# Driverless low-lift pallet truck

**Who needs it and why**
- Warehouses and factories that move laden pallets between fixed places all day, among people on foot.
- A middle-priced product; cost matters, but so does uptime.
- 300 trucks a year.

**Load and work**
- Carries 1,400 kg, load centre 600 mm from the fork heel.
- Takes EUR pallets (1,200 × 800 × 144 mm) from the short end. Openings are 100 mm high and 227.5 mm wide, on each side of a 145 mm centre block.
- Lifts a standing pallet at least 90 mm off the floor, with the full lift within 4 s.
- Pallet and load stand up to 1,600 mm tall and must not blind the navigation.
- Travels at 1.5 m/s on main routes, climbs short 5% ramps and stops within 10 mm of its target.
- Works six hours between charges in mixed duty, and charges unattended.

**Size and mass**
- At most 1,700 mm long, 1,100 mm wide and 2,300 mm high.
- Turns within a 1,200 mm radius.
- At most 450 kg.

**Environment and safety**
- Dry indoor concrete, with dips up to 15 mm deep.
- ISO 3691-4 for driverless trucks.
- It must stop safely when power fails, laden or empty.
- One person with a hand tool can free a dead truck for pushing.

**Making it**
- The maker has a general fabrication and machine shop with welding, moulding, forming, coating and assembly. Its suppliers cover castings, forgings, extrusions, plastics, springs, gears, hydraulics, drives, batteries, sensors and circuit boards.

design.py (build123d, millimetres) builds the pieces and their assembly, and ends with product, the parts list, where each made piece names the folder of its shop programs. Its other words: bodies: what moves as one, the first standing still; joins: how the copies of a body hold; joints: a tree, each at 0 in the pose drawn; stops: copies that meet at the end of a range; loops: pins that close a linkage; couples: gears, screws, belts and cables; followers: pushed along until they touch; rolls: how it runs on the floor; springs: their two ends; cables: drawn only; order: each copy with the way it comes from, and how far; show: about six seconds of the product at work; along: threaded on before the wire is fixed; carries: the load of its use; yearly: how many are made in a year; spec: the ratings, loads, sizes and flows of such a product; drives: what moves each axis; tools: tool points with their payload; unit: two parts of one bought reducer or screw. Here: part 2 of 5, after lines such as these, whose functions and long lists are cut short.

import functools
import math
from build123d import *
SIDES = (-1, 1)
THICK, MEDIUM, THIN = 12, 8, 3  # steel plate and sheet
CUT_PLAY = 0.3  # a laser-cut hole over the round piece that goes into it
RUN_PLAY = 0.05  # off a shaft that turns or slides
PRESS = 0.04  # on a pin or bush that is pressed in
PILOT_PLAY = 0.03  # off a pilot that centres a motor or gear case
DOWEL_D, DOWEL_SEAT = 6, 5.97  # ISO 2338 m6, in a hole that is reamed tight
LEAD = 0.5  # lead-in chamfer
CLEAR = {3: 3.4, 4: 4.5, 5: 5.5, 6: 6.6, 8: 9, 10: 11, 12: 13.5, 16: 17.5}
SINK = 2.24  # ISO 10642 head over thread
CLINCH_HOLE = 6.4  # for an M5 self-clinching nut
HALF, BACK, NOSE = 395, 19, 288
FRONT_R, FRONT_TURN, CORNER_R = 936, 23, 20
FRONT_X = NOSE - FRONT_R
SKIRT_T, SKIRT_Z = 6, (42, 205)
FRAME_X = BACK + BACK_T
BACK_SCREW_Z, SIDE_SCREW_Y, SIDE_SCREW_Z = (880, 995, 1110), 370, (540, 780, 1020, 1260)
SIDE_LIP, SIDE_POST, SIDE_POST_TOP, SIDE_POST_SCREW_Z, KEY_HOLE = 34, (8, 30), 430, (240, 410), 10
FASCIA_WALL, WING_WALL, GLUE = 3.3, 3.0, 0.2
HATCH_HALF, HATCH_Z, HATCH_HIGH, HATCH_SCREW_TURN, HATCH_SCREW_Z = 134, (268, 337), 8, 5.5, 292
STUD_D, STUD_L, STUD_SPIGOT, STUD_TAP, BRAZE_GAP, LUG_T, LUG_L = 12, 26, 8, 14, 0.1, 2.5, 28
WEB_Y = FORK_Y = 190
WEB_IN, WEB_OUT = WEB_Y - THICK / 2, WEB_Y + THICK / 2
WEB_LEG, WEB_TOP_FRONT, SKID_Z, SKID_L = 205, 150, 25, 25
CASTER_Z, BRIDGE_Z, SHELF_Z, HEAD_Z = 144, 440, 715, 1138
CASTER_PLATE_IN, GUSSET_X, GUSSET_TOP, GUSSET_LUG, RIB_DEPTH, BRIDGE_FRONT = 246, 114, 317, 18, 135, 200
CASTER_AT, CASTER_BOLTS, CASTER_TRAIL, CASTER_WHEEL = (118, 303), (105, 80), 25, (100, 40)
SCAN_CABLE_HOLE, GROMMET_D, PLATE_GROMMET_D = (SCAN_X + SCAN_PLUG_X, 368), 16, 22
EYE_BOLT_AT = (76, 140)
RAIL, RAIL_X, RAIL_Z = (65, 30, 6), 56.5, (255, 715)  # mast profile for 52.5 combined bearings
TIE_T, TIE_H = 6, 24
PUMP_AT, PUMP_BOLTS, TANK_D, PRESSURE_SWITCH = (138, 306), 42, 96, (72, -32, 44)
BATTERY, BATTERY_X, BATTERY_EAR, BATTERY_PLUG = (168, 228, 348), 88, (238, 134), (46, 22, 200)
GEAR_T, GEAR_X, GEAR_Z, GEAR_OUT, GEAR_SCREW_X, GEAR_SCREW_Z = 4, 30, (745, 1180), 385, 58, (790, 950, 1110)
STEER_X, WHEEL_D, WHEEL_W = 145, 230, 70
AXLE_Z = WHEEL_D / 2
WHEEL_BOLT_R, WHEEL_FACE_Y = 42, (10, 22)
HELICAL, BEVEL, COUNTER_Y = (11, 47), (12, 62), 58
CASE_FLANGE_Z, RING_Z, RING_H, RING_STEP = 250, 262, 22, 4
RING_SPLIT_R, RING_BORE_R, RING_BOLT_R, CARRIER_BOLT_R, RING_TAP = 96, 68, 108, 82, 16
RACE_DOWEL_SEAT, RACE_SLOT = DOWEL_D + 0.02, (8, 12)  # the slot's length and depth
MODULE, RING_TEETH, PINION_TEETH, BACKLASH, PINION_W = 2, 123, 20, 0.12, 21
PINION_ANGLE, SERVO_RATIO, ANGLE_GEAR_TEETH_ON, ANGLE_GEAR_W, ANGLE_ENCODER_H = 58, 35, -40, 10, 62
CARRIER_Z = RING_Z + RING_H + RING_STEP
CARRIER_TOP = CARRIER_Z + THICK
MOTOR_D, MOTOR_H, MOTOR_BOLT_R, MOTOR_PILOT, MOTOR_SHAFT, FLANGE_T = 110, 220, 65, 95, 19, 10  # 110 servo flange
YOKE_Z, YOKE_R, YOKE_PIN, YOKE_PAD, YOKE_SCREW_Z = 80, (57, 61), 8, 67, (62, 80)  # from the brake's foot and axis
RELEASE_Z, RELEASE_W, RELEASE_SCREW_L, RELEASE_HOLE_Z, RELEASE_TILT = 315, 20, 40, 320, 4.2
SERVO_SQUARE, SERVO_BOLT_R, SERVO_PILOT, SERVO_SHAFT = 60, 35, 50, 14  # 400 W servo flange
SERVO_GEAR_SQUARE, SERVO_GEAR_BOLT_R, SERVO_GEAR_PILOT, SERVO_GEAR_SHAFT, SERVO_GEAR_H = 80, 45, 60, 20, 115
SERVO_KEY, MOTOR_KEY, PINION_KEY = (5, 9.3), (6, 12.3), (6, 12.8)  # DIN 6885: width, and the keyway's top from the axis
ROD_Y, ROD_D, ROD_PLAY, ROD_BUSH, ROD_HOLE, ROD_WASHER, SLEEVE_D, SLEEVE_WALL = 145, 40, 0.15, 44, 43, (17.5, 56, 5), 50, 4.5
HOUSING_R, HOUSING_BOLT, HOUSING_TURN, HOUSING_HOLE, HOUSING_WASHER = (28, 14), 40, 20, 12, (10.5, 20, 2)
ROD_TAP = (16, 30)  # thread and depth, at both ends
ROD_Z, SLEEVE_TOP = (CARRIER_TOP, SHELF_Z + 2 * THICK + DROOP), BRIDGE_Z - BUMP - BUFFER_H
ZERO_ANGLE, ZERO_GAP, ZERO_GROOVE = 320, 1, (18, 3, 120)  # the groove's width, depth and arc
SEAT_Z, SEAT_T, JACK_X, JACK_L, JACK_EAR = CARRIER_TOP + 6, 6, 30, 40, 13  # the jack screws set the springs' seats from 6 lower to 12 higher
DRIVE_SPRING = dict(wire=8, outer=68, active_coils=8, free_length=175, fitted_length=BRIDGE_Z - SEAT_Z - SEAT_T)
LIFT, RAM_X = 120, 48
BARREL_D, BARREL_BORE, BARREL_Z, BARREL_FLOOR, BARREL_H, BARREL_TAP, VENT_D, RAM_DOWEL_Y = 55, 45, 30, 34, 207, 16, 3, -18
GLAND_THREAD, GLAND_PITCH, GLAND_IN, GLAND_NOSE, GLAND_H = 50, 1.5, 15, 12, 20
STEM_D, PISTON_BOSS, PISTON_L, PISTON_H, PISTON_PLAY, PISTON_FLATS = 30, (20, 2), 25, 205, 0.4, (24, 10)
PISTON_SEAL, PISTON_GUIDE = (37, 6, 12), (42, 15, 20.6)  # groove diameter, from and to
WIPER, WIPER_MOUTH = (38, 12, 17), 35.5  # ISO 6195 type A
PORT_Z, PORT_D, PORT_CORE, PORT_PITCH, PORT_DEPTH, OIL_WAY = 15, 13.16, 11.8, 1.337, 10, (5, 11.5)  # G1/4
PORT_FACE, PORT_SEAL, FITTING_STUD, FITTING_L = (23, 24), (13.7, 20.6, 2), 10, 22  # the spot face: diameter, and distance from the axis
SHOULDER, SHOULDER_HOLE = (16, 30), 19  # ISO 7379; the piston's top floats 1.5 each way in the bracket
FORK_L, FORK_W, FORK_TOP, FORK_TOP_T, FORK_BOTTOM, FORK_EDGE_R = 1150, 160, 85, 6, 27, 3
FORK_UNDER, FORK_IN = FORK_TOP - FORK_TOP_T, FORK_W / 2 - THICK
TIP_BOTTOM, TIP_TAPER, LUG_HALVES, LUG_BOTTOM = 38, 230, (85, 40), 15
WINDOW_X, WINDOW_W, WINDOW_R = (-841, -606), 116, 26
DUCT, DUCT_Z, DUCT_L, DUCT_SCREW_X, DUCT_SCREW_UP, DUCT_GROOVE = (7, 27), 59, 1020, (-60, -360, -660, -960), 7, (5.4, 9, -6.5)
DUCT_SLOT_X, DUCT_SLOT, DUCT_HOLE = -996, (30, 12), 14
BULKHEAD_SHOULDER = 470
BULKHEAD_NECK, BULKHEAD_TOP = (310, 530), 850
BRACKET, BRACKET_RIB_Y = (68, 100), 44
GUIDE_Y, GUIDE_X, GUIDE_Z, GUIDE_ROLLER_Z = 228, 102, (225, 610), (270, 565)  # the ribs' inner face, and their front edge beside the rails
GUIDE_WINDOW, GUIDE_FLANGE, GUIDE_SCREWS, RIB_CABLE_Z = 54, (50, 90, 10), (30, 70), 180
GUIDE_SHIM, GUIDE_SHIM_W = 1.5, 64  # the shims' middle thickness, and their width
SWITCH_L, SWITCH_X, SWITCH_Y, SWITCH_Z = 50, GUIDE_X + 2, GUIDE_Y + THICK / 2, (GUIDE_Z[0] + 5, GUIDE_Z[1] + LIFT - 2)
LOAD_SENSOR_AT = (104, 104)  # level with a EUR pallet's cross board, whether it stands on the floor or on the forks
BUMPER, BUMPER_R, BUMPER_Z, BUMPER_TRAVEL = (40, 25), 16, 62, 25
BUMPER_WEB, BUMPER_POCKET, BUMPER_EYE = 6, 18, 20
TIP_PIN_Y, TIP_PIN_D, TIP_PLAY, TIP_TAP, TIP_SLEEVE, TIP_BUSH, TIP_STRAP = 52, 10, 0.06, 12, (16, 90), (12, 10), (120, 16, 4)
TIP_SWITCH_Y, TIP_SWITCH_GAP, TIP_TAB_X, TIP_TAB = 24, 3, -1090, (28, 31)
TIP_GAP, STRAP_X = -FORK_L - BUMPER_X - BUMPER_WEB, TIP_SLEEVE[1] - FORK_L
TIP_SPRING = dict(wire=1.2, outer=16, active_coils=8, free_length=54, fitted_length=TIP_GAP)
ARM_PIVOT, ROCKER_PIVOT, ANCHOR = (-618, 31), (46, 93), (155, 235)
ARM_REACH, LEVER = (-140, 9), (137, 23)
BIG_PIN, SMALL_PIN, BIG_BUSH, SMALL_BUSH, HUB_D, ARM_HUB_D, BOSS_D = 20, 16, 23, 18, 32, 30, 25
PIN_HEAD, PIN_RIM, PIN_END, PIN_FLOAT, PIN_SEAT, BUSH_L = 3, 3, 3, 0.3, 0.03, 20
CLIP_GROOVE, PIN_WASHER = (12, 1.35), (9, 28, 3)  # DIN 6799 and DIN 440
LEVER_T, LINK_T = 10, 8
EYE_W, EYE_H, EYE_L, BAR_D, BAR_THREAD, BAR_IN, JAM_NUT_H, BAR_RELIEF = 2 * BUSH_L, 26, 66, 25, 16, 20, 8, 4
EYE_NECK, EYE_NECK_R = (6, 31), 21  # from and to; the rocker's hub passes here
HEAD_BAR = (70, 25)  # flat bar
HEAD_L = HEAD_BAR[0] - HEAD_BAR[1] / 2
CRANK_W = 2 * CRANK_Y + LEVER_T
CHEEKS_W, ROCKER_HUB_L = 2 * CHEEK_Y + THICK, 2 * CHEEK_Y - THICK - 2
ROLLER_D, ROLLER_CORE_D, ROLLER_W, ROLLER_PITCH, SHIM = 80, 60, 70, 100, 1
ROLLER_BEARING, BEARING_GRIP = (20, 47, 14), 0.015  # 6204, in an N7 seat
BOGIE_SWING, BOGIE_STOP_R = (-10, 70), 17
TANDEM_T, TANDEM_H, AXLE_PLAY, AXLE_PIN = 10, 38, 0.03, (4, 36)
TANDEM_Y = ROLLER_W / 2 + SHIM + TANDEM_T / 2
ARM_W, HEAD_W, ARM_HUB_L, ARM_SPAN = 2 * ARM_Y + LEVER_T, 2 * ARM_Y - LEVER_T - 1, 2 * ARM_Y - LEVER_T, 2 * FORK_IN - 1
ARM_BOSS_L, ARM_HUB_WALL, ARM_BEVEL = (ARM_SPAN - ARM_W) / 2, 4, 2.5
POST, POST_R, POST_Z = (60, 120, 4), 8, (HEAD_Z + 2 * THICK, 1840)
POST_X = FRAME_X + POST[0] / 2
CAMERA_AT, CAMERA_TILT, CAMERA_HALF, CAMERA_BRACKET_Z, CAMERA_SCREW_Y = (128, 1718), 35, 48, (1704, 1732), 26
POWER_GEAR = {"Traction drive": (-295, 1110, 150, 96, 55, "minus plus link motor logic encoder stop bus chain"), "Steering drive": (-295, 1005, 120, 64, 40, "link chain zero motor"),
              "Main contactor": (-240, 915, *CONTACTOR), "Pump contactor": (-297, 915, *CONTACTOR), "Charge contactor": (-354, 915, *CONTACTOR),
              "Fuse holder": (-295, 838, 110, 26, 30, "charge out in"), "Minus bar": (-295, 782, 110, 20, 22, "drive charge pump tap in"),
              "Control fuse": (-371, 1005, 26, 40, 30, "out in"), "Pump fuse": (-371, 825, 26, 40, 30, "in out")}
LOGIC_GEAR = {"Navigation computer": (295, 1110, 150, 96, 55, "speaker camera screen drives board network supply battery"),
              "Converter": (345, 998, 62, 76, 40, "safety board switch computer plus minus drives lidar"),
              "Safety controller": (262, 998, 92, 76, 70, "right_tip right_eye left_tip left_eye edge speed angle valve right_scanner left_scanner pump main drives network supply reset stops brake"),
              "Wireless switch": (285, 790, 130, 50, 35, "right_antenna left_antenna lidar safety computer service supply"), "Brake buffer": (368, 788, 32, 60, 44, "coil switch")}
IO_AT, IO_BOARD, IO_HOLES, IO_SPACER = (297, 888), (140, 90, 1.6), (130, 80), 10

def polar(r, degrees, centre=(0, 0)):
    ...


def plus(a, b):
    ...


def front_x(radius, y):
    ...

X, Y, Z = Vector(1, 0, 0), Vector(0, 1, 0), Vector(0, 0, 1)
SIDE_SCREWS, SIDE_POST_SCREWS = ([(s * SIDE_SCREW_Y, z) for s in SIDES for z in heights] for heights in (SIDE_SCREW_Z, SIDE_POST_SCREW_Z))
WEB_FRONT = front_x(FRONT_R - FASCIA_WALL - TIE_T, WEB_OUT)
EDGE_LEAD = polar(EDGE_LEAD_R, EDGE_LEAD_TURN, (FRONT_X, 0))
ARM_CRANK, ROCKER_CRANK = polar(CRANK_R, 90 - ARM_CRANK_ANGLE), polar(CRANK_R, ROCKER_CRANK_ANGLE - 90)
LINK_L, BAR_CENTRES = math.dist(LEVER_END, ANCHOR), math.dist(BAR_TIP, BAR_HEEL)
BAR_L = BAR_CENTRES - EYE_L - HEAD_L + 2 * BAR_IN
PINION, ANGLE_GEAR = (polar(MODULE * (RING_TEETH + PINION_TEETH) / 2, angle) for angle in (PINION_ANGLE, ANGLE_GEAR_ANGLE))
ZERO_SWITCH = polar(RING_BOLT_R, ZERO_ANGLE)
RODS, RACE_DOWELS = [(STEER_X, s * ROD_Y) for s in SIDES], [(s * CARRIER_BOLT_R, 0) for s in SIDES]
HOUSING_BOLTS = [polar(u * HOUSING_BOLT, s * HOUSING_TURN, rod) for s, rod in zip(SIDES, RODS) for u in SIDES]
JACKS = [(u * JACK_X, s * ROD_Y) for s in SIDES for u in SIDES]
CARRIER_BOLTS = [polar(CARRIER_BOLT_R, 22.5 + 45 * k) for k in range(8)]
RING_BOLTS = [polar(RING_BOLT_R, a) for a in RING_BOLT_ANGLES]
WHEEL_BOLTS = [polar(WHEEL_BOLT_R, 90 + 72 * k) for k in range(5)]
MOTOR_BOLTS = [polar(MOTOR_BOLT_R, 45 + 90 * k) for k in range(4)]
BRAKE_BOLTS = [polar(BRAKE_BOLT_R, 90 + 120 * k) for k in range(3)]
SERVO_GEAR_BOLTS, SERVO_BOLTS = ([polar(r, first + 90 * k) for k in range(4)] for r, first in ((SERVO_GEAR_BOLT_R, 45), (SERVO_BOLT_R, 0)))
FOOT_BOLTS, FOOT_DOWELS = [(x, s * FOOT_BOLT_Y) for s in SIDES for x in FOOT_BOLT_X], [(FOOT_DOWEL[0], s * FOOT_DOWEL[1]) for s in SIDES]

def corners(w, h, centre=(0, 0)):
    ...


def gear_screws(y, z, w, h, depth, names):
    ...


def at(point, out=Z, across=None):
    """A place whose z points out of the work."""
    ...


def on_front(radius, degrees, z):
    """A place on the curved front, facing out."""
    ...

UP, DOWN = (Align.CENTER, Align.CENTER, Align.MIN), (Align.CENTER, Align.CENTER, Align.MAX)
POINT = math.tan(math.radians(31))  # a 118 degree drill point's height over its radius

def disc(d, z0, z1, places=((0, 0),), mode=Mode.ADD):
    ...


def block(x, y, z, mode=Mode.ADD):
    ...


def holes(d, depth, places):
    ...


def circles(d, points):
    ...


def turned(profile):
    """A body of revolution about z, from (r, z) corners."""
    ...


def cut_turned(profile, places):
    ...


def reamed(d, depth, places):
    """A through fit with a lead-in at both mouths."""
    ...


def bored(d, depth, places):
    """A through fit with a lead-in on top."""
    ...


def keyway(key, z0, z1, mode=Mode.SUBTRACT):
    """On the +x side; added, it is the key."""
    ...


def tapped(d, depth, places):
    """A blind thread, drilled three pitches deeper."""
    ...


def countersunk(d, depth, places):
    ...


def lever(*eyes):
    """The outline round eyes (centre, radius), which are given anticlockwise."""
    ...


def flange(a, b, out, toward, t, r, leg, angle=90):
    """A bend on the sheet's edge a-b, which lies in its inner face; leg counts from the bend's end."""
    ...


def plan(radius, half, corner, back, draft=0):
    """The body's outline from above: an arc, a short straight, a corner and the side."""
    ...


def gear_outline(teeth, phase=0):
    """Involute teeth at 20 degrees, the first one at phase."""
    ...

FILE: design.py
def make_camera_bracket():
    """Its origin is on the post's face, level with the camera; a tab stands out on the right."""
    t, reach = THIN, CAMERA_AT[0] - POST_X - POST[0] / 2
    low, high = (z - CAMERA_AT[1] for z in CAMERA_BRACKET_Z)
    with BuildPart() as bracket:
        with BuildSketch(Plane.YZ):
            Rectangle(2 * (CAMERA_HALF - t), high - low)
            circles(CLEAR[4], [(s * CAMERA_SCREW_Y, 0) for s in SIDES])
            circles(GROMMET_D, [(0, 0)])
        extrude(amount=t)
        for s in SIDES:
            add(flange((t, s * (CAMERA_HALF - t), low), (t, s * (CAMERA_HALF - t), high), s * Y, X, t, t, reach + 10))
        holes(CLEAR[4], t, [at((reach, s * (CAMERA_HALF + t), 0), s * Y) for s in SIDES])
        add(flange((reach - 4, -CAMERA_HALF - t, high), (reach + 14, -CAMERA_HALF - t, high), Z, -Y, t, t, 50))
    return bracket.part


# Chassis weldment


def make_web():
    """One of the two upright plates. It anchors the lift lever's link, has a step for the front tie, and ends in a skid that catches the empty truck if it noses down."""
    toe, top, ledge, step = front_x(FRONT_R - SKIRT_T, WEB_OUT), HEAD_Z + THICK, SHELF_Z + THICK, HATCH_SCREW_Z - TIE_H / 2
    with BuildPart() as web:
        with BuildSketch(Plane.XZ) as outline:
            Polygon((WEB_LEG, SKIRT_Z[0]), (toe - SKID_L, SKID_Z), (toe, SKID_Z), (toe, step), (WEB_FRONT, step), (WEB_FRONT, ledge), (WEB_TOP_FRONT, top), (FRAME_X, top),
                    (FRAME_X, 250), (80, 250), (115, ANCHOR[1] - 30), (WEB_LEG - 15, ANCHOR[1] - 30), (WEB_LEG, ANCHOR[1] - 45), align=None)
            fillet(outline.vertices().group_by(Axis.Y)[0], 8)
            with BuildSketch(mode=Mode.SUBTRACT) as windows:
                Polygon((108, 470), (222, 470), (222, 660), (108, 660), align=None)
                Polygon((92, 870), (184, 870), (124, 1110), (92, 1110), align=None)
                fillet(windows.vertices(), 14)
        extrude(amount=THICK / 2, both=True)
        reamed(SMALL_BUSH, THICK, [at((ANCHOR[0], -THICK / 2, ANCHOR[1]), -Y)])
        holes(6, THICK, [at((GEAR_SCREW_X, -THICK / 2, z), -Y) for z in GEAR_SCREW_Z])
        tapped(5, 11, [at((FRAME_X, 0, z), -X) for z in BACK_SCREW_Z])
    return web.part


def make_bridge():
    """Carries the ram and takes the thrust of the drive springs. Both motors come out to the front, the traction motor through the notch."""
    with BuildPart() as bridge:
        with BuildSketch():
            with Locations((FRAME_X, 0)):
                Rectangle(BRIDGE_FRONT - FRAME_X, 2 * WEB_IN, align=(Align.MIN, Align.CENTER))
            with Locations((BRIDGE_FRONT, 0)):
                SlotCenterToCenter(2 * (BRIDGE_FRONT - STEER_X), MOTOR_D + 16, mode=Mode.SUBTRACT)
            circles(SERVO_SQUARE + 16, [plus((STEER_X, 0), PINION)])
            circles(CLEAR[12], [(RAM_X, 0)])
            circles(ROD_HOLE, RODS)
            circles(10, HOUSING_BOLTS)
        extrude(amount=THICK)
        reamed(DOWEL_SEAT, THICK, [(RAM_X, RAM_DOWEL_Y, THICK)])
    return bridge.part


def make_rod_housing():
    """Holds a guide rod's bush. It floats on its screws until the rod has lined it up."""
    (middle, end), bolts = HOUSING_R, [(s * HOUSING_BOLT, 0) for s in SIDES]
    with BuildPart() as housing:
        with BuildSketch():
            for bolt in bolts:
                add(lever(((0, 0), middle), (bolt, end)))
            circles(HOUSING_HOLE, bolts)
        extrude(amount=THICK)
        bored(ROD_BUSH, THICK, [(0, 0, THICK)])
    return housing.part


def make_bridge_rib():
    with BuildPart() as rib:
        with BuildSketch(Plane.YZ):
            Rectangle(2 * WEB_IN, RIB_DEPTH, align=(Align.CENTER, Align.MAX))
        extrude(amount=THICK)
    return rib.part


def make_battery_shelf():
    with BuildPart() as shelf:
        with BuildSketch():
            with Locations((FRAME_X, 0)):
                Rectangle(WEB_FRONT - FRAME_X, 2 * WEB_IN, align=(Align.MIN, Align.CENTER))
            RectangleRounded(2 * (BATTERY_X - 2), BRACKET[1] + 12, 8, mode=Mode.SUBTRACT)
            circles(8, [(BATTERY_EAR[0], s * BATTERY_EAR[1]) for s in SIDES])
            circles(ROD_HOLE, RODS)
            circles(10, HOUSING_BOLTS)
        extrude(amount=THICK)
    return shelf.part


def make_head_plate():
    with BuildPart() as plate:
        with BuildSketch():
            with Locations((FRAME_X, 0)):
                Rectangle(WEB_TOP_FRONT - FRAME_X, 2 * WEB_IN, align=(Align.MIN, Align.CENTER))
            with Locations((POST_X + 2, 0)):
                RectangleRounded(36, 90, 10, mode=Mode.SUBTRACT)
            circles(10, FOOT_BOLTS)
            circles(12, [(EYE_BOLT_AT[0], s * EYE_BOLT_AT[1]) for s in SIDES])
        extrude(amount=THICK)
        reamed(DOWEL_SEAT, THICK, [(x, y, THICK) for x, y in FOOT_DOWELS])
    return plate.part


def make_caster_plate():
    with BuildPart() as plate:
        with BuildSketch():
            add(plan(FRONT_R - SKIRT_T, HALF - SKIRT_T, CORNER_R - SKIRT_T, FRAME_X))
            Polygon((0, CASTER_PLATE_IN), (WEB_LEG, CASTER_PLATE_IN), (WEB_LEG, WEB_OUT), (NOSE, WEB_OUT), (NOSE, HALF), (0, HALF), align=None, mode=Mode.INTERSECT)
            circles(8, corners(*CASTER_BOLTS, CASTER_AT))
            circles(PLATE_GROMMET_D, [SCAN_CABLE_HOLE, EDGE_LEAD])
        extrude(amount=THICK / 2, both=True)
    return plate.part


def make_gusset():
    """Its lug holds the low lift switch. The link passes between lug and web as the fork frame goes in."""
    low, out = CASTER_Z + THICK, HALF - SKIRT_T - 8
    lug_y, lug_z = SWITCH_Y - GUSSET_LUG, SWITCH_Z[0] - GUSSET_LUG
    with BuildPart() as gusset:
        with BuildSketch(Plane.YZ):
            Polygon((CASTER_PLATE_IN, low), (out, low), (out, low + 20), (SWITCH_Y + 24, GUSSET_TOP), (WEB_OUT, GUSSET_TOP), (WEB_OUT, 272),
                    (lug_y, 256), (lug_y, lug_z), (CASTER_PLATE_IN, lug_z), align=None)
            circles(12, [(SWITCH_Y, SWITCH_Z[0])])
        extrude(amount=THICK / 2, both=True)
    return gusset.part


def make_side_post():
    """Welded to the caster plate and the skirt; two hold each side panel. Its origin is under its outer edge."""
    (thick, wide), low = SIDE_POST, CASTER_Z + THICK
    with BuildPart() as post:
        with BuildSketch():
            Rectangle(thick, wide, align=(Align.CENTER, Align.MAX))
        extrude(amount=SIDE_POST_TOP - low)
        holes(5, thick, [at((thick / 2, SIDE_SCREW_Y + SKIRT_T - HALF, z - low), X) for z in SIDE_POST_SCREW_Z])
    return post.part


def make_switch_tab():
    with BuildPart() as tab:
        with BuildSketch(Plane.YZ):
            Rectangle(SWITCH_Y + 20 - WEB_OUT, 40, align=(Align.MAX, Align.CENTER))
            circles(12, [(WEB_OUT - SWITCH_Y, 0)])
        extrude(amount=MEDIUM)
    return tab.part


def make_guide_rail():
    wide, deep, wall = RAIL
    with BuildPart() as rail:
        with BuildSketch():
            Rectangle(wide, deep, align=(Align.CENTER, Align.MIN))
            with Locations((0, wall)):
                Rectangle(wide - 2 * wall, deep, align=(Align.CENTER, Align.MIN), mode=Mode.SUBTRACT)
        extrude(amount=RAIL_Z[1] - RAIL_Z[0])
    return rail.part


def make_pump_shelf():
    x, y = PUMP_AT
    with BuildPart() as shelf:
        with BuildSketch():
            Polygon((x - 28, WEB_OUT), (x + 92, WEB_OUT), (x + 92, y - 60), (x + 56, y + 52), (x + 32, y + 52), (x + 20, y + 62), (x - 58, y + 62), (x - 58, y - 48), (x - 52, y - 54), (x - 28, y - 54), align=None)
            circles(TANK_D + 3, [PUMP_AT])
            circles(CLEAR[6], corners(2 * PUMP_BOLTS, 2 * PUMP_BOLTS, PUMP_AT))
        extrude(amount=MEDIUM)
    return shelf.part


def make_front_tie():
    """Joins the webs ahead of the drive; the front cover is screwed to it."""
    outer = FRONT_R - FASCIA_WALL
    with BuildPart() as tie:
        with BuildSketch():
            with Locations((FRONT_X, 0)):
                Circle(outer)
                Circle(outer - TIE_T, mode=Mode.SUBTRACT)
            end = math.degrees(math.asin(WEB_OUT / (outer - TIE_T)))
            Polygon((FRONT_X, 0), *(polar(2 * outer, s * end, (FRONT_X, 0)) for s in SIDES), align=None, mode=Mode.INTERSECT)
        extrude(amount=TIE_H / 2, both=True)
        holes(5, TIE_T + 2, [on_front(outer + 1, s * HATCH_SCREW_TURN, 0) for s in SIDES])
    return tie.part


def gear_plate(side, gear, extra):
    """A galvanised plate in one side bay, with a flange on the web."""
    start, front = WEB_OUT + 2 * GEAR_T, GEAR_X + GEAR_T
    with BuildPart(mode=Mode.PRIVATE) as plate:
        with BuildSketch(Plane.YZ.offset(GEAR_X)):
            with Locations((side * (start + GEAR_OUT) / 2, sum(GEAR_Z) / 2)):
                Rectangle(GEAR_OUT - start, GEAR_Z[1] - GEAR_Z[0])
            circles(4, [p for unit in gear.values() for p in gear_screws(*unit)])
            if extra:
                circles(3, extra)
        extrude(amount=GEAR_T)
        add(flange((front, side * start, GEAR_Z[0]), (front, side * start, HEAD_Z), -side * Y, X, GEAR_T, GEAR_T, 36))
        holes(CLEAR[6], GEAR_T, [at((GEAR_SCREW_X, side * (WEB_OUT + GEAR_T), z), side * Y) for z in GEAR_SCREW_Z])
    return plate.part


def make_power_plate():
    return gear_plate(-1, POWER_GEAR, [])


def make_logic_plate():
    return gear_plate(1, LOGIC_GEAR, corners(*IO_HOLES, IO_AT))


def make_io_board():
    with BuildPart() as board:
        with BuildSketch():
            Rectangle(*IO_BOARD[:2])
            circles(3.2, corners(*IO_HOLES))
        extrude(amount=IO_BOARD[2])
    return board.part


# Drive carrier and steering


def make_carrier():
    """The pilots of motor, steering gearbox and angle encoder and the slewing ring's dowels are bored in one set-up."""
    with BuildPart() as carrier:
        with BuildSketch():
            add(lever(((0, -ROD_Y), 34), (ANGLE_GEAR, 43), (PINION, 36), ((0, ROD_Y), 34), ((-JACK_X, ROD_Y), JACK_EAR), ((0, 0), 98), ((-JACK_X, -ROD_Y), JACK_EAR)))
            with Locations(PINION):
                RectangleRounded(SERVO_GEAR_SQUARE, SERVO_GEAR_SQUARE, 8)
            circles(CLEAR[ROD_TAP[0]], [(0, s * ROD_Y) for s in SIDES])
            circles(CLEAR[8], CARRIER_BOLTS)
            circles(8, MOTOR_BOLTS + JACKS)
            circles(6, [plus(PINION, p) for p in SERVO_GEAR_BOLTS])
            circles(5, [plus(ANGLE_GEAR, p) for p in SERVO_BOLTS])
            circles(12, [ZERO_SWITCH])
        extrude(amount=THICK)
        for d, points in ((MOTOR_PILOT, [(0, 0)]), (SERVO_GEAR_PILOT, [PINION]), (SERVO_PILOT, [ANGLE_GEAR]), (DOWEL_SEAT, RACE_DOWELS)):
            bored(d, THICK, [(x, y, THICK) for x, y in points])
    return carrier.part


def make_guide_rod():
    """It leads traction and braking into the chassis, and has no shoulder: the drive's peak bends it with 95 MPa at the lower bush, the brake with 100."""
    length, r = ROD_Z[1] - ROD_Z[0], (ROD_D - ROD_PLAY) / 2
    with BuildPart() as rod:
        with BuildSketch(Plane.XZ):
            Polygon((0, 0), (r, 0), (r, length - 5), (r - 3, length), (0, length), align=None)
        revolve()
        tapped(*ROD_TAP, [at((0, 0, 0), -Z), (0, 0, length)])
    return rod.part


def tube(d, wall, length):
    with BuildPart(mode=Mode.PRIVATE) as piece:
        with BuildSketch():
            Circle(d / 2)
            Circle(d / 2 - wall, mode=Mode.SUBTRACT)
        extrude(amount=length)
    return piece.part


def make_rod_sleeve():
    """Guides the spring and bears the buffer, through which the payload presses on the drive wheel."""
    return tube(SLEEVE_D, SLEEVE_WALL, SLEEVE_TOP - CARRIER_TOP)


def make_spring_seat():
    """Stands on two jack screws, which set the tyre's load and make up for its wear."""
    with BuildPart() as seat:
        with BuildSketch():
            Circle(DRIVE_SPRING["outer"] / 2)
            circles(SLEEVE_D + 2 * CUT_PLAY, [(0, 0)])
        extrude(amount=SEAT_T)
    return seat.part


def make_release_lever():
    """Hangs from the brake's yoke down to the hatch. Its screw bears on the motor: turned in up to its head, it opens both stages and keeps them open."""
    top, tap = CARRIER_TOP + MOTOR_H, (0, RELEASE_Z)
    screws = [(0, top + z) for z in YOKE_SCREW_Z]
    with BuildPart() as release:
        with BuildSketch(Plane.YZ):
            add(lever((tap, RELEASE_W / 2), (screws[-1], RELEASE_W / 2)))
            circles(CLEAR[6], screws)
            circles(8, [tap])
        extrude(amount=MEDIUM)
    return release.part


def make_drive_spring():
    return tube(DRIVE_SPRING["outer"], DRIVE_SPRING["wire"], DRIVE_SPRING["fitted_length"])


def make_pinion():
    with BuildPart() as pinion:
        extrude(gear_outline(PINION_TEETH), PINION_W, dir=Z)
        reamed(SERVO_GEAR_SHAFT, PINION_W, [(0, 0, PINION_W)])
        keyway(PINION_KEY, 0, PINION_W)
    return pinion.part


# Single-acting ram


def make_ram_foot():
    """Welded into the barrel. A dowel keeps its port turned to the left."""
    r, spigot = BARREL_D / 2, (BARREL_BORE - 2 * RUN_PLAY) / 2
    with BuildPart() as foot:
        with BuildSketch(Plane.XZ):
            Polygon((0, 0), (r - 1, 0), (r, 1), (r, BARREL_Z), (spigot, BARREL_Z), (spigot, BARREL_FLOOR - LEAD), (spigot - LEAD, BARREL_FLOOR), (0, BARREL_FLOOR), align=None)
        revolve()
        tapped(12, BARREL_TAP, [at((0, 0, 0), -Z)])
        (way_d, way_y), (face_d, face_y) = OIL_WAY, PORT_FACE
        core, deep, dowel_r = PORT_CORE / 2, face_y - way_y, (DOWEL_D + 0.2) / 2
        cut_turned([(0, 5), (face_d / 2, 5), (face_d / 2, 0), (PORT_D / 2, 0), (PORT_D / 2, -PORT_DEPTH), (core, -PORT_DEPTH), (core, -deep), (0, -deep - core * POINT)], [at((0, face_y, PORT_Z), Y)])
        disc(way_d, PORT_Z, BARREL_FLOOR, [(0, way_y + 3)], Mode.SUBTRACT)
        cut_turned([(0, 0), (dowel_r, 0), (dowel_r, -10), (0, -10 - dowel_r * POINT)], [at((0, RAM_DOWEL_Y, 0), -Z)])
    return foot.part


def make_ram_barrel():
    r, bore, thread, neck = BARREL_D / 2, BARREL_BORE / 2, GLAND_THREAD / 2, BARREL_H - GLAND_IN
    with BuildPart() as barrel:
        with BuildSketch(Plane.XZ):
            Polygon((bore, BARREL_Z), (r, BARREL_Z), (r, BARREL_H), (thread, BARREL_H), (thread, neck), (thread - 0.75, neck), (thread - 0.75, neck - 3), (bore, neck - 6), align=None)
        revolve()
        holes(VENT_D, 8, [at((0, r, neck - GLAND_NOSE - 2), Y)])
    return barrel.part


def make_ram_gland():
    """Its nose centres it in the barrel's bore. It guides the piston's stem and holds its wiper; a pin spanner turns it."""
    r, thread, bore, nose, end = BARREL_D / 2, GLAND_THREAD / 2, STEM_D / 2, (BARREL_BORE - RUN_PLAY) / 2, -GLAND_IN - GLAND_NOSE
    with BuildPart() as gland:
        with BuildSketch(Plane.XZ):
            Polygon((bore + LEAD, end), (nose - LEAD, end), (nose, end + LEAD), (nose, -GLAND_IN), (thread - 1, -GLAND_IN), (thread, 1 - GLAND_IN), (thread, -3), (thread - 1.2, -3), (thread - 1.2, 0),
                    (r, 0), (r, GLAND_H - 1), (r - 1, GLAND_H), (WIPER_MOUTH / 2, GLAND_H), (WIPER_MOUTH / 2, WIPER[1]), (bore, WIPER[1]), (bore, end + LEAD), align=None)
        revolve()
        disc(*WIPER, mode=Mode.SUBTRACT)
        cut_turned([(0, 0), (2.5, 0), (2.5, -4), (0, -4 - 2.5 * POINT)], [at((s * r, 0, 7), s * X) for s in SIDES])
    return gland.part

def make_piston():
    """Piston and stem in one, with spanner flats on top; the boss under it lets the oil in. Only its seal and guide strip touch the bore."""
    stem, r, (boss_d, boss_h), (flats, flats_h) = (STEM_D - RUN_PLAY) / 2, (BARREL_BORE - PISTON_PLAY) / 2, PISTON_BOSS, PISTON_FLATS
    grooves = [point for d, low, high in (PISTON_SEAL, PISTON_GUIDE) for point in ((r, low), (d / 2, low), (d / 2, high), (r, high))]
    with BuildPart() as piston:
        with BuildSketch(Plane.XZ):
            Polygon((0, 0), (boss_d / 2, 0), (boss_d / 2, boss_h), (r - 1, boss_h), (r, boss_h + 1), *grooves, (r, PISTON_L),
                    (stem, PISTON_L), (stem, PISTON_H - 3), (stem - 1, PISTON_H), (0, PISTON_H), align=None)
        revolve()
        tapped(12, 22, [(0, 0, PISTON_H)])
        with Locations(*[(0, s * (flats + STEM_D) / 2, PISTON_H) for s in SIDES]):
            Box(STEM_D, STEM_D, flats_h, align=DOWN, mode=Mode.SUBTRACT)
    return piston.part


# Fork weldment


def make_fork_top():
    with BuildPart() as top:
        with BuildSketch():
            Rectangle(FORK_L, FORK_W, align=(Align.MAX, Align.CENTER))
            with Locations((sum(WINDOW_X) / 2, 0)):
                RectangleRounded(WINDOW_X[1] - WINDOW_X[0], WINDOW_W, WINDOW_R, mode=Mode.SUBTRACT)
        extrude(amount=FORK_TOP_T)
        fillet(top.edges().group_by(Axis.Z)[-1].sort_by(SortBy.LENGTH)[-2:], FORK_EDGE_R)
    return top.part


def fork_side(ducted):
    x, (wide, narrow) = ARM_PIVOT[0], LUG_HALVES
    with BuildPart(mode=Mode.PRIVATE) as side:
        with BuildSketch(Plane.XZ) as outline:
            Polygon((0, FORK_UNDER), (-FORK_L, FORK_UNDER), (-FORK_L, TIP_BOTTOM), (TIP_TAPER - FORK_L, FORK_BOTTOM), (x - wide, FORK_BOTTOM), (x - narrow, LUG_BOTTOM),
                    (x + narrow, LUG_BOTTOM), (x + wide, FORK_BOTTOM), (0, FORK_BOTTOM), align=None)
            fillet([v for v in outline.vertices() if abs(v.X - x) <= wide], 40)
            if ducted:
                circles(4, [(u, DUCT_Z + DUCT_SCREW_UP) for u in DUCT_SCREW_X])
                with Locations((DUCT_SLOT_X, DUCT_Z + DUCT_GROOVE[2])):
                    SlotOverall(*DUCT_SLOT, mode=Mode.SUBTRACT)
        extrude(amount=THICK / 2, both=True)
        reamed(BIG_PIN, THICK, [at((x, -THICK / 2, ARM_PIVOT[1]), -Y)])
    return side.part


def make_inner_fork_side():
    return fork_side(False)


def make_outer_fork_side():
    return fork_side(True)


def make_tip_plate():
    with BuildPart() as plate:
        with BuildSketch(Plane.YZ):
            with Locations((0, TIP_BOTTOM)):
                Rectangle(2 * FORK_IN, FORK_UNDER - TIP_BOTTOM, align=(Align.CENTER, Align.MIN))
            circles(18, [(0, BUMPER_Z)])
            circles(TIP_SLEEVE[0] + CUT_PLAY, [(s * TIP_PIN_Y, BUMPER_Z) for s in SIDES])
        extrude(amount=THICK)
    return plate.part


def make_tip_sleeve():
    """With a PTFE-lined bush in each end, it is long enough that a knock on the bumper's corner doesn't jam the pins."""
    return hub(TIP_SLEEVE[0], TIP_BUSH[0], TIP_SLEEVE[1])


def make_tip_tab():
    """Hangs from the fork's top and holds the tip switch."""
    with BuildPart() as tab:
        with BuildSketch(Plane.YZ):
            with Locations((0, FORK_UNDER)):
                Rectangle(*TIP_TAB, align=(Align.CENTER, Align.MAX))
            circles(12, [(0, BUMPER_Z)])
        extrude(amount=MEDIUM)
    return tab.part


def make_bulkhead():
    """At every height it covers the back sheet's opening, with a gap of 7 that takes no finger."""
    with BuildPart() as bulkhead:
        with BuildSketch(Plane.YZ) as outline:
            half = [(HALF, FORK_BOTTOM), (HALF, BULKHEAD_SHOULDER), BULKHEAD_NECK, (BULKHEAD_NECK[0], BULKHEAD_TOP)]
            Polygon(*half, *[(-y, z) for y, z in reversed(half)], align=None)
            fillet(outline.vertices(), 12)
            with Locations(*[(s * FORK_Y, FORK_BOTTOM) for s in SIDES]):
                RectangleRounded(EYE_W + 10, 2 * (FORK_TOP - 3 - FORK_BOTTOM), 5, mode=Mode.SUBTRACT)
            circles(DUCT_HOLE, [(s * (FORK_Y + FORK_W / 2 + 3), DUCT_Z + DUCT_GROOVE[2]) for s in SIDES])
            circles(18, [LOAD_SENSOR_AT])
            circles(KEY_HOLE, SIDE_POST_SCREWS)
        extrude(amount=THICK)
    return bulkhead.part


def make_bulkhead_rib():
    """Leads the forks' moment up to the guide rollers, and is the rocker's outer cheek. The lift switches sense the ends of its front edge."""
    (low, high), step, (x, z) = GUIDE_Z, 10, ROCKER_PIVOT
    with BuildPart() as rib:
        with BuildSketch(Plane.XZ) as outline:
            Polygon((THICK, FORK_BOTTOM), (x + 4, FORK_BOTTOM), (x + 26, z - 16), (GUIDE_X - step, RIB_CABLE_Z), (GUIDE_X - step, low - step), (GUIDE_X, low), (GUIDE_X, high), (THICK, high), align=None)
            fillet(outline.vertices().sort_by_distance((GUIDE_X - step, low - step, 0))[0], 15)
            circles(20, [(THICK, RIB_CABLE_Z)])
            circles(GUIDE_WINDOW, [(RAIL_X, up) for up in GUIDE_ROLLER_Z])
            circles(8, [p for up in GUIDE_ROLLER_Z for p in corners(*GUIDE_SCREWS, (RAIL_X, up))])
        extrude(amount=THICK / 2, both=True)
        reamed(BIG_PIN, THICK, [at((x, -THICK / 2, z), -Y)])
    return rib.part


def make_guide_shim():
    """Under each guide roller's flange. It is picked from 0.5 to 3 thick, or left out, so that the welded frames run with 0.3 of side play at each rail."""
    with BuildPart() as shim:
        with BuildSketch():
            RectangleRounded(GUIDE_SHIM_W, GUIDE_FLANGE[1], 4)
            circles(GUIDE_WINDOW + CUT_PLAY, [(0, 0)])
            circles(CLEAR[8], corners(*GUIDE_SCREWS))
        extrude(amount=GUIDE_SHIM)
    return shim.part


def make_ram_bracket():
    with BuildPart() as bracket:
        with BuildSketch() as outline:
            with Locations((THICK, 0)):
                Rectangle(*BRACKET, align=(Align.MIN, Align.CENTER))
            fillet(outline.vertices().group_by(Axis.X)[-1], 6)
            circles(SHOULDER_HOLE, [(RAM_X, 0)])
        extrude(amount=THICK)
    return bracket.part


def make_bracket_rib():
    with BuildPart() as rib:
        with BuildSketch(Plane.XZ):
            Polygon((0, 0), (0, -150), (14, -150), (BRACKET[0] - 8, -14), (BRACKET[0] - 8, 0), align=None)
        extrude(amount=MEDIUM / 2, both=True)
    return rib.part


def make_rocker_cheek():
    (x, z), r = ROCKER_PIVOT, BIG_PIN
    with BuildPart() as cheek:
        with BuildSketch(Plane.XZ):
            Polygon((THICK, z - 56), (x, z - r), (x + r, z), (x + r, z + 14), (THICK + 16, z + 62), (THICK, z + 62), align=None)
            with Locations(ROCKER_PIVOT):
                Circle(r)
        extrude(amount=THICK / 2, both=True)
        reamed(BIG_PIN, THICK, [at((x, -THICK / 2, z), -Y)])
    return cheek.part


def make_cable_duct():
    """Covers the tip cables on a fork's outer side; y points away from the fork."""
    deep, wide, z = DUCT_GROOVE
    with BuildPart() as duct:
        with BuildSketch(Plane.YZ):
            Rectangle(*DUCT, align=(Align.MIN, Align.CENTER))
            with Locations((0, z)):
                Rectangle(deep, wide, align=(Align.MIN, Align.CENTER), mode=Mode.SUBTRACT)
        extrude(amount=DUCT_L / 2, both=True)
        countersunk(4, DUCT[0], [at((x + DUCT_L / 2, DUCT[0], DUCT_SCREW_UP), Y) for x in DUCT_SCREW_X])
    return duct.part


def make_tip_bumper():
    """Its springs lie in pockets, so that it can close up to the fork's end."""
    (high, deep), pins = BUMPER, [at((BUMPER[1], s * TIP_PIN_Y, 0), X) for s in SIDES]
    with BuildPart() as bumper:
        with BuildSketch() as outline:
            Rectangle(deep, FORK_W, align=(Align.MIN, Align.CENTER))
            fillet(outline.vertices().group_by(Axis.X)[0], BUMPER_R)
        extrude(amount=high / 2, both=True)
        holes(CLEAR[5], deep, pins)
        holes(BUMPER_POCKET, deep - BUMPER_WEB, pins)
        holes(BUMPER_EYE, deep, [at((0, 0, 0), -X)])
    return bumper.part


def make_tip_pin():
    length = TIP_GAP + TIP_SLEEVE[1]
    with BuildPart() as pin:
        disc(TIP_PIN_D - TIP_PLAY, 0, length)
        chamfer(pin.edges().filter_by(GeomType.CIRCLE), LEAD)
        tapped(5, TIP_TAP, [at((0, 0, 0), -Z), (0, 0, length)])
    return pin.part


def make_tip_strap():
    """Ties the pins and rests on the sleeves. The tip switch is on only while it sees the strap there."""
    with BuildPart() as strap:
        with BuildSketch(Plane.YZ):
            RectangleRounded(*TIP_STRAP[:2], 3)
            circles(CLEAR[5], [(s * TIP_PIN_Y, 0) for s in SIDES])
        extrude(amount=TIP_STRAP[2])
    return strap.part


def make_tip_spring():
    return tube(TIP_SPRING["outer"], TIP_SPRING["wire"], TIP_GAP)


# Lift linkage


def make_rocker_plate():
    with BuildPart() as plate:
        with BuildSketch(Plane.XZ):
            add(lever(((0, 0), 27), (ROCKER_CRANK, 16), (LEVER, 17)))
            circles(HUB_D + CUT_PLAY, [(0, 0)])
        extrude(amount=LEVER_T / 2, both=True)
        reamed(SMALL_PIN, LEVER_T, [at((x, -LEVER_T / 2, z), -Y) for x, z in (ROCKER_CRANK, LEVER)])
    return plate.part


def hub(d, bore, length):
    with BuildPart(mode=Mode.PRIVATE) as piece:
        disc(d, 0, length)
        reamed(bore, length, [(0, 0, length)])
    return piece.part


def make_rocker_hub():
    return hub(HUB_D, BIG_BUSH, ROCKER_HUB_L)


def make_arm_hub():
    """Stands between the arm plates. It is welded flush, all round, in its bevels, since the bar's head passes close."""
    with BuildPart() as tube:
        disc(ARM_HUB_D, 0, ARM_HUB_L)
        chamfer(tube.edges().filter_by(GeomType.CIRCLE), ARM_BEVEL)
        holes(BIG_BUSH, ARM_HUB_L, [(0, 0, ARM_HUB_L)])
    return tube.part


def make_arm_boss():
    """Welded all round, in its bevel, to an arm plate's outer face. The bush is pressed through it into the plate."""
    with BuildPart() as boss:
        disc(ARM_HUB_D, 0, ARM_BOSS_L)
        chamfer(boss.edges().sort_by(Axis.Z)[0], ARM_BEVEL)
        bored(BIG_BUSH, ARM_BOSS_L, [(0, 0, ARM_BOSS_L)])
    return boss.part


def make_link_boss():
    return hub(BOSS_D, SMALL_BUSH, EYE_W)


def make_link_plate():
    with BuildPart() as plate:
        with BuildSketch(Plane.XZ):
            add(lever(((0, 0), 19), ((LINK_L, 0), 16)))
            circles(BOSS_D + CUT_PLAY, [(0, 0)])
        extrude(amount=LINK_T / 2, both=True)
        reamed(SMALL_PIN, LINK_T, [at((LINK_L, -LINK_T / 2, 0), -Y)])
    return plate.part


def make_arm_plate():
    """A bell crank, so that the hub carries no torque. It closes round the pivot's bush, and ends level with the forks' lugs,
    which are the lowest steel. The notch in its eye ends the bogie's swing."""
    aside, stop = math.degrees(math.asin(DOWEL_D / 2 / BOGIE_STOP_R)), DOWEL_D / 2
    with BuildPart() as plate:
        with BuildSketch(Plane.XZ):
            add(lever(((0, 0), 26), (ARM_CRANK, HEAD_BAR[1] / 2), (ARM_REACH, BOGIE_STOP_R + stop)))
            circles(BIG_BUSH, [(0, 0)])
            with Locations((0, LUG_BOTTOM - ARM_PIVOT[1])):
                Rectangle(400, 40, align=(Align.CENTER, Align.MAX), mode=Mode.SUBTRACT)
        extrude(amount=LEVER_T / 2, both=True)
        with BuildSketch(Plane.XZ), Locations(ARM_REACH):
            Polygon((0, 0), polar(60, 180 - BOGIE_SWING[1] - aside), polar(60, 180 - BOGIE_SWING[0] + aside), align=None)
            Circle(BOGIE_STOP_R - stop - 1, mode=Mode.SUBTRACT)
        extrude(amount=LEVER_T, both=True, mode=Mode.SUBTRACT)
        reamed(SMALL_PIN, LEVER_T, [at((x, -LEVER_T / 2, z), -Y) for x, z in (ARM_CRANK, ARM_REACH)])
    return plate.part


def make_bar_head():
    """Spreads the bar's push to both arm plates, with a bush beside each."""
    with BuildPart() as head:
        with BuildSketch(Plane.XZ):
            with Locations((HEAD_L, 0)):
                Rectangle(*HEAD_BAR, align=(Align.MAX, Align.CENTER))
        extrude(amount=HEAD_W / 2, both=True)
        reamed(SMALL_BUSH, HEAD_W, [at((0, -HEAD_W / 2, 0), -Y)])
        tapped(BAR_THREAD, BAR_IN + 6, [at((HEAD_L, 0, 0), X)])
    return head.part


def make_bar_eye():
    with BuildPart() as eye:
        with BuildSketch(Plane.XZ):
            Rectangle(EYE_L, EYE_H, align=(Align.MIN, Align.CENTER))
            Circle(EYE_H / 2)
            start, end = EYE_NECK
            circles(2 * EYE_NECK_R, [((start + end) / 2, s * (EYE_H / 2 + math.sqrt(EYE_NECK_R**2 - (end - start) ** 2 / 4))) for s in SIDES])
        extrude(amount=EYE_W / 2, both=True)
        reamed(SMALL_BUSH, EYE_W, [at((0, -EYE_W / 2, 0), -Y)])
        tapped(BAR_THREAD, BAR_IN + 6, [at((EYE_L, 0, 0), X)])
    return eye.part


def make_push_bar():
    """Half a turn of an eye sets the fork tip's height."""
    r, thread, root, length = BAR_D / 2, BAR_THREAD / 2, BAR_THREAD / 2 - 1.5, BAR_IN + JAM_NUT_H + 3
    end = [(0, 0), (root, 0), (thread, 1.5), (thread, length), (root, length), (root, length + BAR_RELIEF), (r, length + BAR_RELIEF)]
    with BuildPart() as bar:
        with BuildSketch(Plane.XZ):
            Polygon(*end, *[(u, BAR_L - z) for u, z in reversed(end)], align=None)
        revolve()
    return bar.part


def make_tandem_plate():
    with BuildPart() as plate:
        with BuildSketch(Plane.XZ):
            SlotCenterToCenter(ROLLER_PITCH, TANDEM_H)
        extrude(amount=TANDEM_T / 2, both=True)
        for d, x in ((ROLLER_BEARING[0], -ROLLER_PITCH / 2), (ROLLER_BEARING[0], ROLLER_PITCH / 2), (SMALL_BUSH, 0), (DOWEL_SEAT, -BOGIE_STOP_R)):
            reamed(d, TANDEM_T, [at((x, -TANDEM_T / 2, 0), -Y)])
        holes(AXLE_PIN[0], TANDEM_H, [(s * ROLLER_PITCH / 2, 0, TANDEM_H / 2) for s in SIDES])
    return plate.part


def make_roller_axle():
    """With its two spring pins driven out it slides out sideways, and frees a worn roller."""
    r, half = (ROLLER_BEARING[0] - AXLE_PLAY) / 2, TANDEM_Y + TANDEM_T / 2
    end = [(0, half), (r - LEAD, half), (r, half - LEAD)]
    with BuildPart() as axle:
        with BuildSketch(Plane.XZ):
            Polygon(*end, *[(u, -z) for u, z in reversed(end)], align=None)
        revolve()
        holes(AXLE_PIN[0], 2 * r + 2, [at((0, r + 1, s * TANDEM_Y), Y) for s in SIDES])
    return axle.part


def pivot_pin(d, grip, plate):
    """A headed pin, with a groove for a clip or a thread for a washer's screw; its origin is under the head.
    Its seat is pressed into the first plate, so that it turns only in its bushes."""
    r, seat, head, end = (d - RUN_PLAY) / 2, (d + PIN_SEAT) / 2, d / 2 + PIN_RIM, -grip - PIN_FLOAT
    groove = []
    if d == SMALL_PIN:
        groove = [(r, end), (CLIP_GROOVE[0] / 2, end), (CLIP_GROOVE[0] / 2, end - CLIP_GROOVE[1]), (r, end - CLIP_GROOVE[1])]
        end -= CLIP_GROOVE[1] + PIN_END
    with BuildPart(mode=Mode.PRIVATE) as pin:
        with BuildSketch(Plane.XZ):
            Polygon((0, PIN_HEAD), (head - LEAD, PIN_HEAD), (head, PIN_HEAD - LEAD), (head, 0), (seat, 0), (seat, 1 - plate), (r, -plate), *groove, (r, end + 1), (r - 1, end), (0, end), align=None)
        revolve()
        if not groove:
            tapped(8, 12, [at((0, 0, end), -Z)])
    return pin.part


def make_arm_pin():
    return pivot_pin(BIG_PIN, FORK_W, THICK)


def make_rocker_pin():
    return pivot_pin(BIG_PIN, CHEEKS_W, THICK)


def make_crank_pin():
    return pivot_pin(SMALL_PIN, CRANK_W, LEVER_T)


def make_bogie_pin():
    """Runs through both arm plates and, between the rollers, through the bogie. The bar's head has the same pin."""
    return pivot_pin(SMALL_PIN, ARM_W, LEVER_T)


def make_anchor_pin():
    return pivot_pin(SMALL_PIN, EYE_W, LINK_T)


# Standard parts

CAP_HEADS = {3: (5.5, 2.5), 4: (7, 3), 5: (8.5, 4), 6: (10, 5), 8: (13, 6), 10: (16, 8), 12: (18, 10), 16: (24, 14)}  # ISO 4762: head and key
BUTTON_HEADS = {4: (7.6, 2.2, 2.5), 5: (9.5, 2.75, 3), 8: (14, 4.4, 5)}  # ISO 7380: head, height and key
FLAT_KEYS = {4: 2.5}  # ISO 10642


def hexagon(flats, z0, z1, mode=Mode.ADD):
    add(Solid.extrude(Face(Wire.make_polygon([(*polar(flats / math.sqrt(3), 60 * k), z0) for k in range(6)])), (0, 0, z1 - z0)), mode=mode)


def screw(head, d, length, key, socket):
    tip = min(0.12 * d, 0.6)
    with BuildPart(mode=Mode.PRIVATE) as piece:
        add(turned([*head, (d / 2, tip - length), (d / 2 - tip, -length), (0, -length)]))
        hexagon(key, head[0][1] - socket, head[0][1], Mode.SUBTRACT)
    return piece.part


@functools.cache
def cap_screw(d, length):
    r, key = CAP_HEADS[d][0] / 2, CAP_HEADS[d][1]
    return screw([(0, d), (0.9 * r, d), (r, 0.9 * d), (r, 0), (d / 2, 0)], d, length, key, 0.55 * d)


@functools.cache
def button_screw(d, length):
    head, high, key = BUTTON_HEADS[d]
    return screw([(0, high), (0.2 * head, high), (0.45 * head, 0.4 * high), (head / 2, 0.15 * high), (head / 2, 0), (d / 2, 0)], d, length, key, 0.6 * high)


@functools.cache
def flat_screw(d, length):
    return screw([(0, 0), (SINK * d / 2, 0), (d / 2, (1 - SINK) * d / 2)], d, length, FLAT_KEYS[d], 0.44 * d)


def set_screw(d, length):
    """Its origin is the middle of its top face."""
    return screw([(0, 0), (d / 2, 0)], d, length, d / 2, 0.6 * d)


def shoulder_screw():
    """Its origin is the shoulder's end."""
    d, length = SHOULDER
    return screw([(0, length + 11), (11, length + 11), (12, length + 10), (12, length), (d / 2, length), (d / 2, 0), (6, 0)], 12, 18, 8, 5.5)


def eye_bolt():
    with BuildPart(mode=Mode.PRIVATE) as piece:
        add(turned([(0, -20.5), (6, -20.5), (6, 0), (15, 0), (15, 5), (9, 10), (0, 10)]))
        with Locations(at((0, 0, 26), X)):
            Torus(21, 6)
    return piece.part


@functools.cache
def nut(d, flats, high):
    with BuildPart(mode=Mode.PRIVATE) as piece:
        hexagon(flats, 0, high)
        lead = 0.06 * flats
        add(turned([(d / 2, 0), (flats / 2, 0), (flats / 2 + 2 * lead, 1.6 * lead), (flats / 2 + 2 * lead, high - 1.6 * lead), (flats / 2, high), (d / 2, high)]), mode=Mode.INTERSECT)
    return piece.part


@functools.cache
def ring(bore, outside, high):
    return tube(outside, (outside - bore) / 2, high)


def bush(bore, seat, length):
    return ring(bore, seat + PRESS, length)


def round_part(*profile):
    with BuildPart(mode=Mode.PRIVATE) as piece:
        add(turned(profile))
    return piece.part


def dowel(d, length):
    return round_part((0, 0), (d / 2 - 0.6, 0), (d / 2, 0.6), (d / 2, length - 0.6), (d / 2 - 0.6, length), (0, length))


def spring_pin(d, length):
    """As fitted, with its slot nearly shut; its origin is its middle."""
    with BuildPart(mode=Mode.PRIVATE) as piece:
        Cylinder(d / 2, length)
        chamfer(piece.edges().filter_by(GeomType.CIRCLE), 0.4)
        Cylinder(0.3 * d, length, mode=Mode.SUBTRACT)
        block((0, d), (-0.1, 0.1), (-length, length), Mode.SUBTRACT)
    return piece.part


def clinch_nut():
    return round_part((2.5, -0.9), (CLINCH_HOLE / 2, -0.9), (CLINCH_HOLE / 2, 0), (4.35, 0), (4.35, 2), (2.5, 2))


def clip(groove, outside, thick, mouth):
    with BuildPart(mode=Mode.PRIVATE) as piece:
        add(ring(groove, outside, thick))
        block((0, outside), (-mouth / 2, mouth / 2), (0, thick), Mode.SUBTRACT)
    return piece.part


def spacer(length):
    with BuildPart(mode=Mode.PRIVATE) as piece:
        hexagon(5.5, 0, length)
        disc(3, -5, 0)
        disc(3, length - 7, length, mode=Mode.SUBTRACT)
    return piece.part


def grommet(hole, bore, wall):
    """It is pushed in from outside, until its barb has passed the wall."""
    r, lip, barb = hole / 2, 2, hole / 20
    return round_part((bore / 2, -lip), (r - barb, -lip), (r + barb, 0), (r, 0), (r, wall), (r + lip, wall), (r + lip, wall + lip), (bore / 2, wall + lip))


def cable_lug():
    """Its barrel points along x."""
    with BuildPart(mode=Mode.PRIVATE) as piece:
        with BuildSketch():
            with Locations((4, 0)):
                SlotOverall(22, 14)
            circles(6.4, [(0, 0)])
        extrude(amount=LUG_T)
        with Locations(at((12, 0, 5), X)):
            Cylinder(4.75, LUG_L - 12, align=UP)
    return piece.part


def proximity_switch(d, length):
    """Its origin is its sensing face; the lead leaves at +z."""
    return round_part((0, 0), (d / 2 - 0.6, 0), (d / 2, 0.6), (d / 2, length - 6), (d / 2 - 2, length - 6), (d / 2 - 2, length), (0, length))


# Bought drive unit, about the steering axis


def along_y(*profile):
    """A body of revolution about the wheel's axle, from (r, y) corners."""
    return turned(profile).moved(at((0, 0, AXLE_Z), Y))


def gear_input(play=0):
    return turned([(0, 238 - play), (HELICAL[0] - 0.2 + 10 * play, 238 - play), (HELICAL[0] - 0.2 + 10 * play, 256), (16 + play, 256), (16 + play, CARRIER_Z), (0, CARRIER_Z)])


def gear_counter(play=0):
    low, high, r = AXLE_Z + BEVEL[1] - 20, AXLE_Z + BEVEL[1], HELICAL[1] - 0.2 + 20 * play
    profile = [(0, low), (BEVEL[0] * (1 - 20 / BEVEL[1]) - 0.3, low), (BEVEL[0] - 0.3, high), (10 + play, high + 4), (10 + play, 238 - play), (r, 238 - play), (r, 255 + play),
               (10 + play, 255 + play), (10 + play, 259 + play), (0, 259 + play)]
    return turned(profile).moved(Pos(0, COUNTER_Y, 0))


def make_gear_case():
    """Helical and spiral bevel stage in oil, 22:1; it hangs from the slewing ring, and is centred in it."""
    spigot = RING_SPLIT_R - PILOT_PLAY / 2
    with BuildPart() as case:
        with BuildSketch(Plane.XY.offset(232)):
            add(lever(((0, 0), 22), ((0, COUNTER_Y), 55)))
        extrude(amount=CASE_FLANGE_Z - 232)
        disc(2 * RING_BOLT_R + 20, CASE_FLANGE_Z, RING_Z)
        add(turned([(0, RING_Z), (spigot, RING_Z), (spigot, RING_Z + 3 - LEAD), (spigot - LEAD, RING_Z + 3), (0, RING_Z + 3)]))
        disc(60, RING_Z, RING_Z + 16)
        add(along_y((0, 40), (80, 40), (80, 84), (70, 94), (0, 94)))
        with BuildSketch(Plane.XZ.offset(-40)):
            Polygon((-70, AXLE_Z + 36), (70, AXLE_Z + 36), (48, 233), (-48, 233), align=None)
        extrude(amount=-50)
        for room in (gear_input(RUN_PLAY), gear_counter(RUN_PLAY), along_y((0, 39), (20 + RUN_PLAY, 39), (20 + RUN_PLAY, 45), (66, 45), (66, 82 + RUN_PLAY), (15 + RUN_PLAY, 82 + RUN_PLAY), (15 + RUN_PLAY, 90), (0, 90))):
            add(room, mode=Mode.SUBTRACT)
        disc(CLEAR[8], CASE_FLANGE_Z, RING_Z, RING_BOLTS, Mode.SUBTRACT)
        with Locations(*[at((0, 94, AXLE_Z + s * 44), Y) for s in SIDES]):
            Cylinder(8, 5, align=UP)  # fill and drain plugs
    return case.part


def make_gear_input():
    with BuildPart() as shaft:
        add(gear_input())
        bored(MOTOR_SHAFT, CARRIER_Z - 260, [(0, 0, CARRIER_Z)])
        keyway(MOTOR_KEY, 260, CARRIER_Z)
    return shaft.part


def make_gear_counter():
    with BuildPart() as shaft:
        add(gear_counter())
    return shaft.part


def make_gear_output():
    r, face = BEVEL[1], WHEEL_FACE_Y[1]
    with BuildPart() as shaft:
        add(along_y((0, face - 8), (24.9, face - 8), (24.9, face), (55, face), (55, 39.9), (20, 39.9), (20, 66), (r - 20, COUNTER_Y + BEVEL[0] * (1 - 20 / r)), (r, COUNTER_Y + BEVEL[0]), (r, 82), (15, 82), (15, 89), (0, 89)))
        holes(10, 17, [at((x, face, AXLE_Z + z), -Y) for x, z in WHEEL_BOLTS])
    return shaft.part


def make_wheel_hub():
    (inner, outer), w, r = WHEEL_FACE_Y, WHEEL_W / 2, WHEEL_D / 2 - 18
    with BuildPart() as wheel:
        add(along_y((25, inner), (70, inner), (r - 14, -6), (r - 10, -w), (r, -w), (r, w), (r - 12, w), (r - 18, outer), (25, outer)))
        holes(CLEAR[10], outer - inner, [at((x, inner, AXLE_Z + z), -Y) for x, z in WHEEL_BOLTS])
    return wheel.part


def make_tyre():
    w, r = WHEEL_W / 2, WHEEL_D / 2
    with BuildPart() as tyre:
        add(along_y((r - 18, -w), (r, -w), (r, w), (r - 18, w)))
        fillet([e for e in tyre.edges().filter_by(GeomType.CIRCLE) if e.radius > r - 1], 5)
    return tyre.part


def race(play):
    """The slewing ring's parting, with the ball track as a ridge."""
    r, z = RING_SPLIT_R + play, RING_Z + (RING_H + RING_STEP) / 2
    return [(r, z - 4), (r + 4, z), (r, z + 4)]


def make_ring_gear():
    """Its bolt holes are blind. The zero switch sees the groove on the whole of one lock and steel on the other, and the groove's end is straight ahead."""
    wide, deep, arc = ZERO_GROOVE
    with BuildPart() as outer:
        extrude(gear_outline(RING_TEETH, PINION_ANGLE + 180 / RING_TEETH).moved(Pos(0, 0, RING_Z)), RING_H, dir=Z)
        add(turned([(0, RING_Z), (RING_SPLIT_R, RING_Z), *race(0), (RING_SPLIT_R, RING_Z + RING_H), (0, RING_Z + RING_H)]), mode=Mode.SUBTRACT)
        disc(8, RING_Z, RING_Z + RING_TAP, RING_BOLTS, Mode.SUBTRACT)
        with BuildSketch(Plane.XZ.rotated((0, 0, ZERO_ANGLE))):
            with Locations((RING_BOLT_R, RING_Z + RING_H)):
                Rectangle(wide, 2 * deep)
        revolve(revolution_arc=arc, mode=Mode.SUBTRACT)
    return outer.part


def make_ring_race():
    """The front dowel, beside the gears, locates it. The rear one stands in a radial slot and only clocks it, so their distance may be 1 off."""
    low, r, (rear, front) = RING_Z + RING_STEP, RING_SPLIT_R - RUN_PLAY, RACE_DOWELS
    with BuildPart() as inner:
        add(turned([(RING_BORE_R, low), (r, low), *race(-RUN_PLAY), (r, CARRIER_Z), (RING_BORE_R, CARRIER_Z)]))
        disc(8, low, CARRIER_Z, CARRIER_BOLTS, Mode.SUBTRACT)
        bored(RACE_DOWEL_SEAT, CARRIER_Z - low, [(*front, CARRIER_Z)])
        with BuildSketch(Plane.XY.offset(CARRIER_Z)), Locations(rear):
            SlotOverall(RACE_SLOT[0], RACE_DOWEL_SEAT)
        extrude(amount=-RACE_SLOT[1], mode=Mode.SUBTRACT)
        chamfer(inner.edges(Select.LAST).group_by(Axis.Z)[-1], LEAD)
    return inner.part


def square_flange(side, thick, pilot, turn=0):
    """It stands on its mounting face, with its pilot below."""
    with BuildPart(mode=Mode.PRIVATE) as piece:
        with BuildSketch():
            RectangleRounded(side, side, side / 10, rotation=turn)
        extrude(amount=thick)
        disc(pilot - PILOT_PLAY, -3, 0)
    return piece.part


def motor_rotor(play=0):
    shaft, core, top = 10 + play, 34 + 10 * play, MOTOR_H + 4 * play
    return turned([(0, -12), (shaft, -12), (shaft, 30 - play), (core, 30 - play), (core, MOTOR_H - 30 + play), (shaft, MOTOR_H - 30 + play), (shaft, top), (0, top)])


def make_traction_stator():
    """Its origin is its mounting face."""
    with BuildPart() as motor:
        with BuildSketch():
            Circle(MOTOR_D / 2)
        extrude(amount=MOTOR_H)
        with BuildSketch(Plane.XY.offset(28)):
            with PolarLocations(MOTOR_D / 2, 20):
                Rectangle(12, 8)
        extrude(amount=MOTOR_H - 56, mode=Mode.SUBTRACT)
        add(square_flange(MOTOR_D + 1, FLANGE_T, MOTOR_PILOT))
        add(motor_rotor(RUN_PLAY), mode=Mode.SUBTRACT)
        disc(CLEAR[8], 0, FLANGE_T, MOTOR_BOLTS, Mode.SUBTRACT)
        disc(5, MOTOR_H - 14, MOTOR_H, BRAKE_BOLTS, Mode.SUBTRACT)
    return motor.part
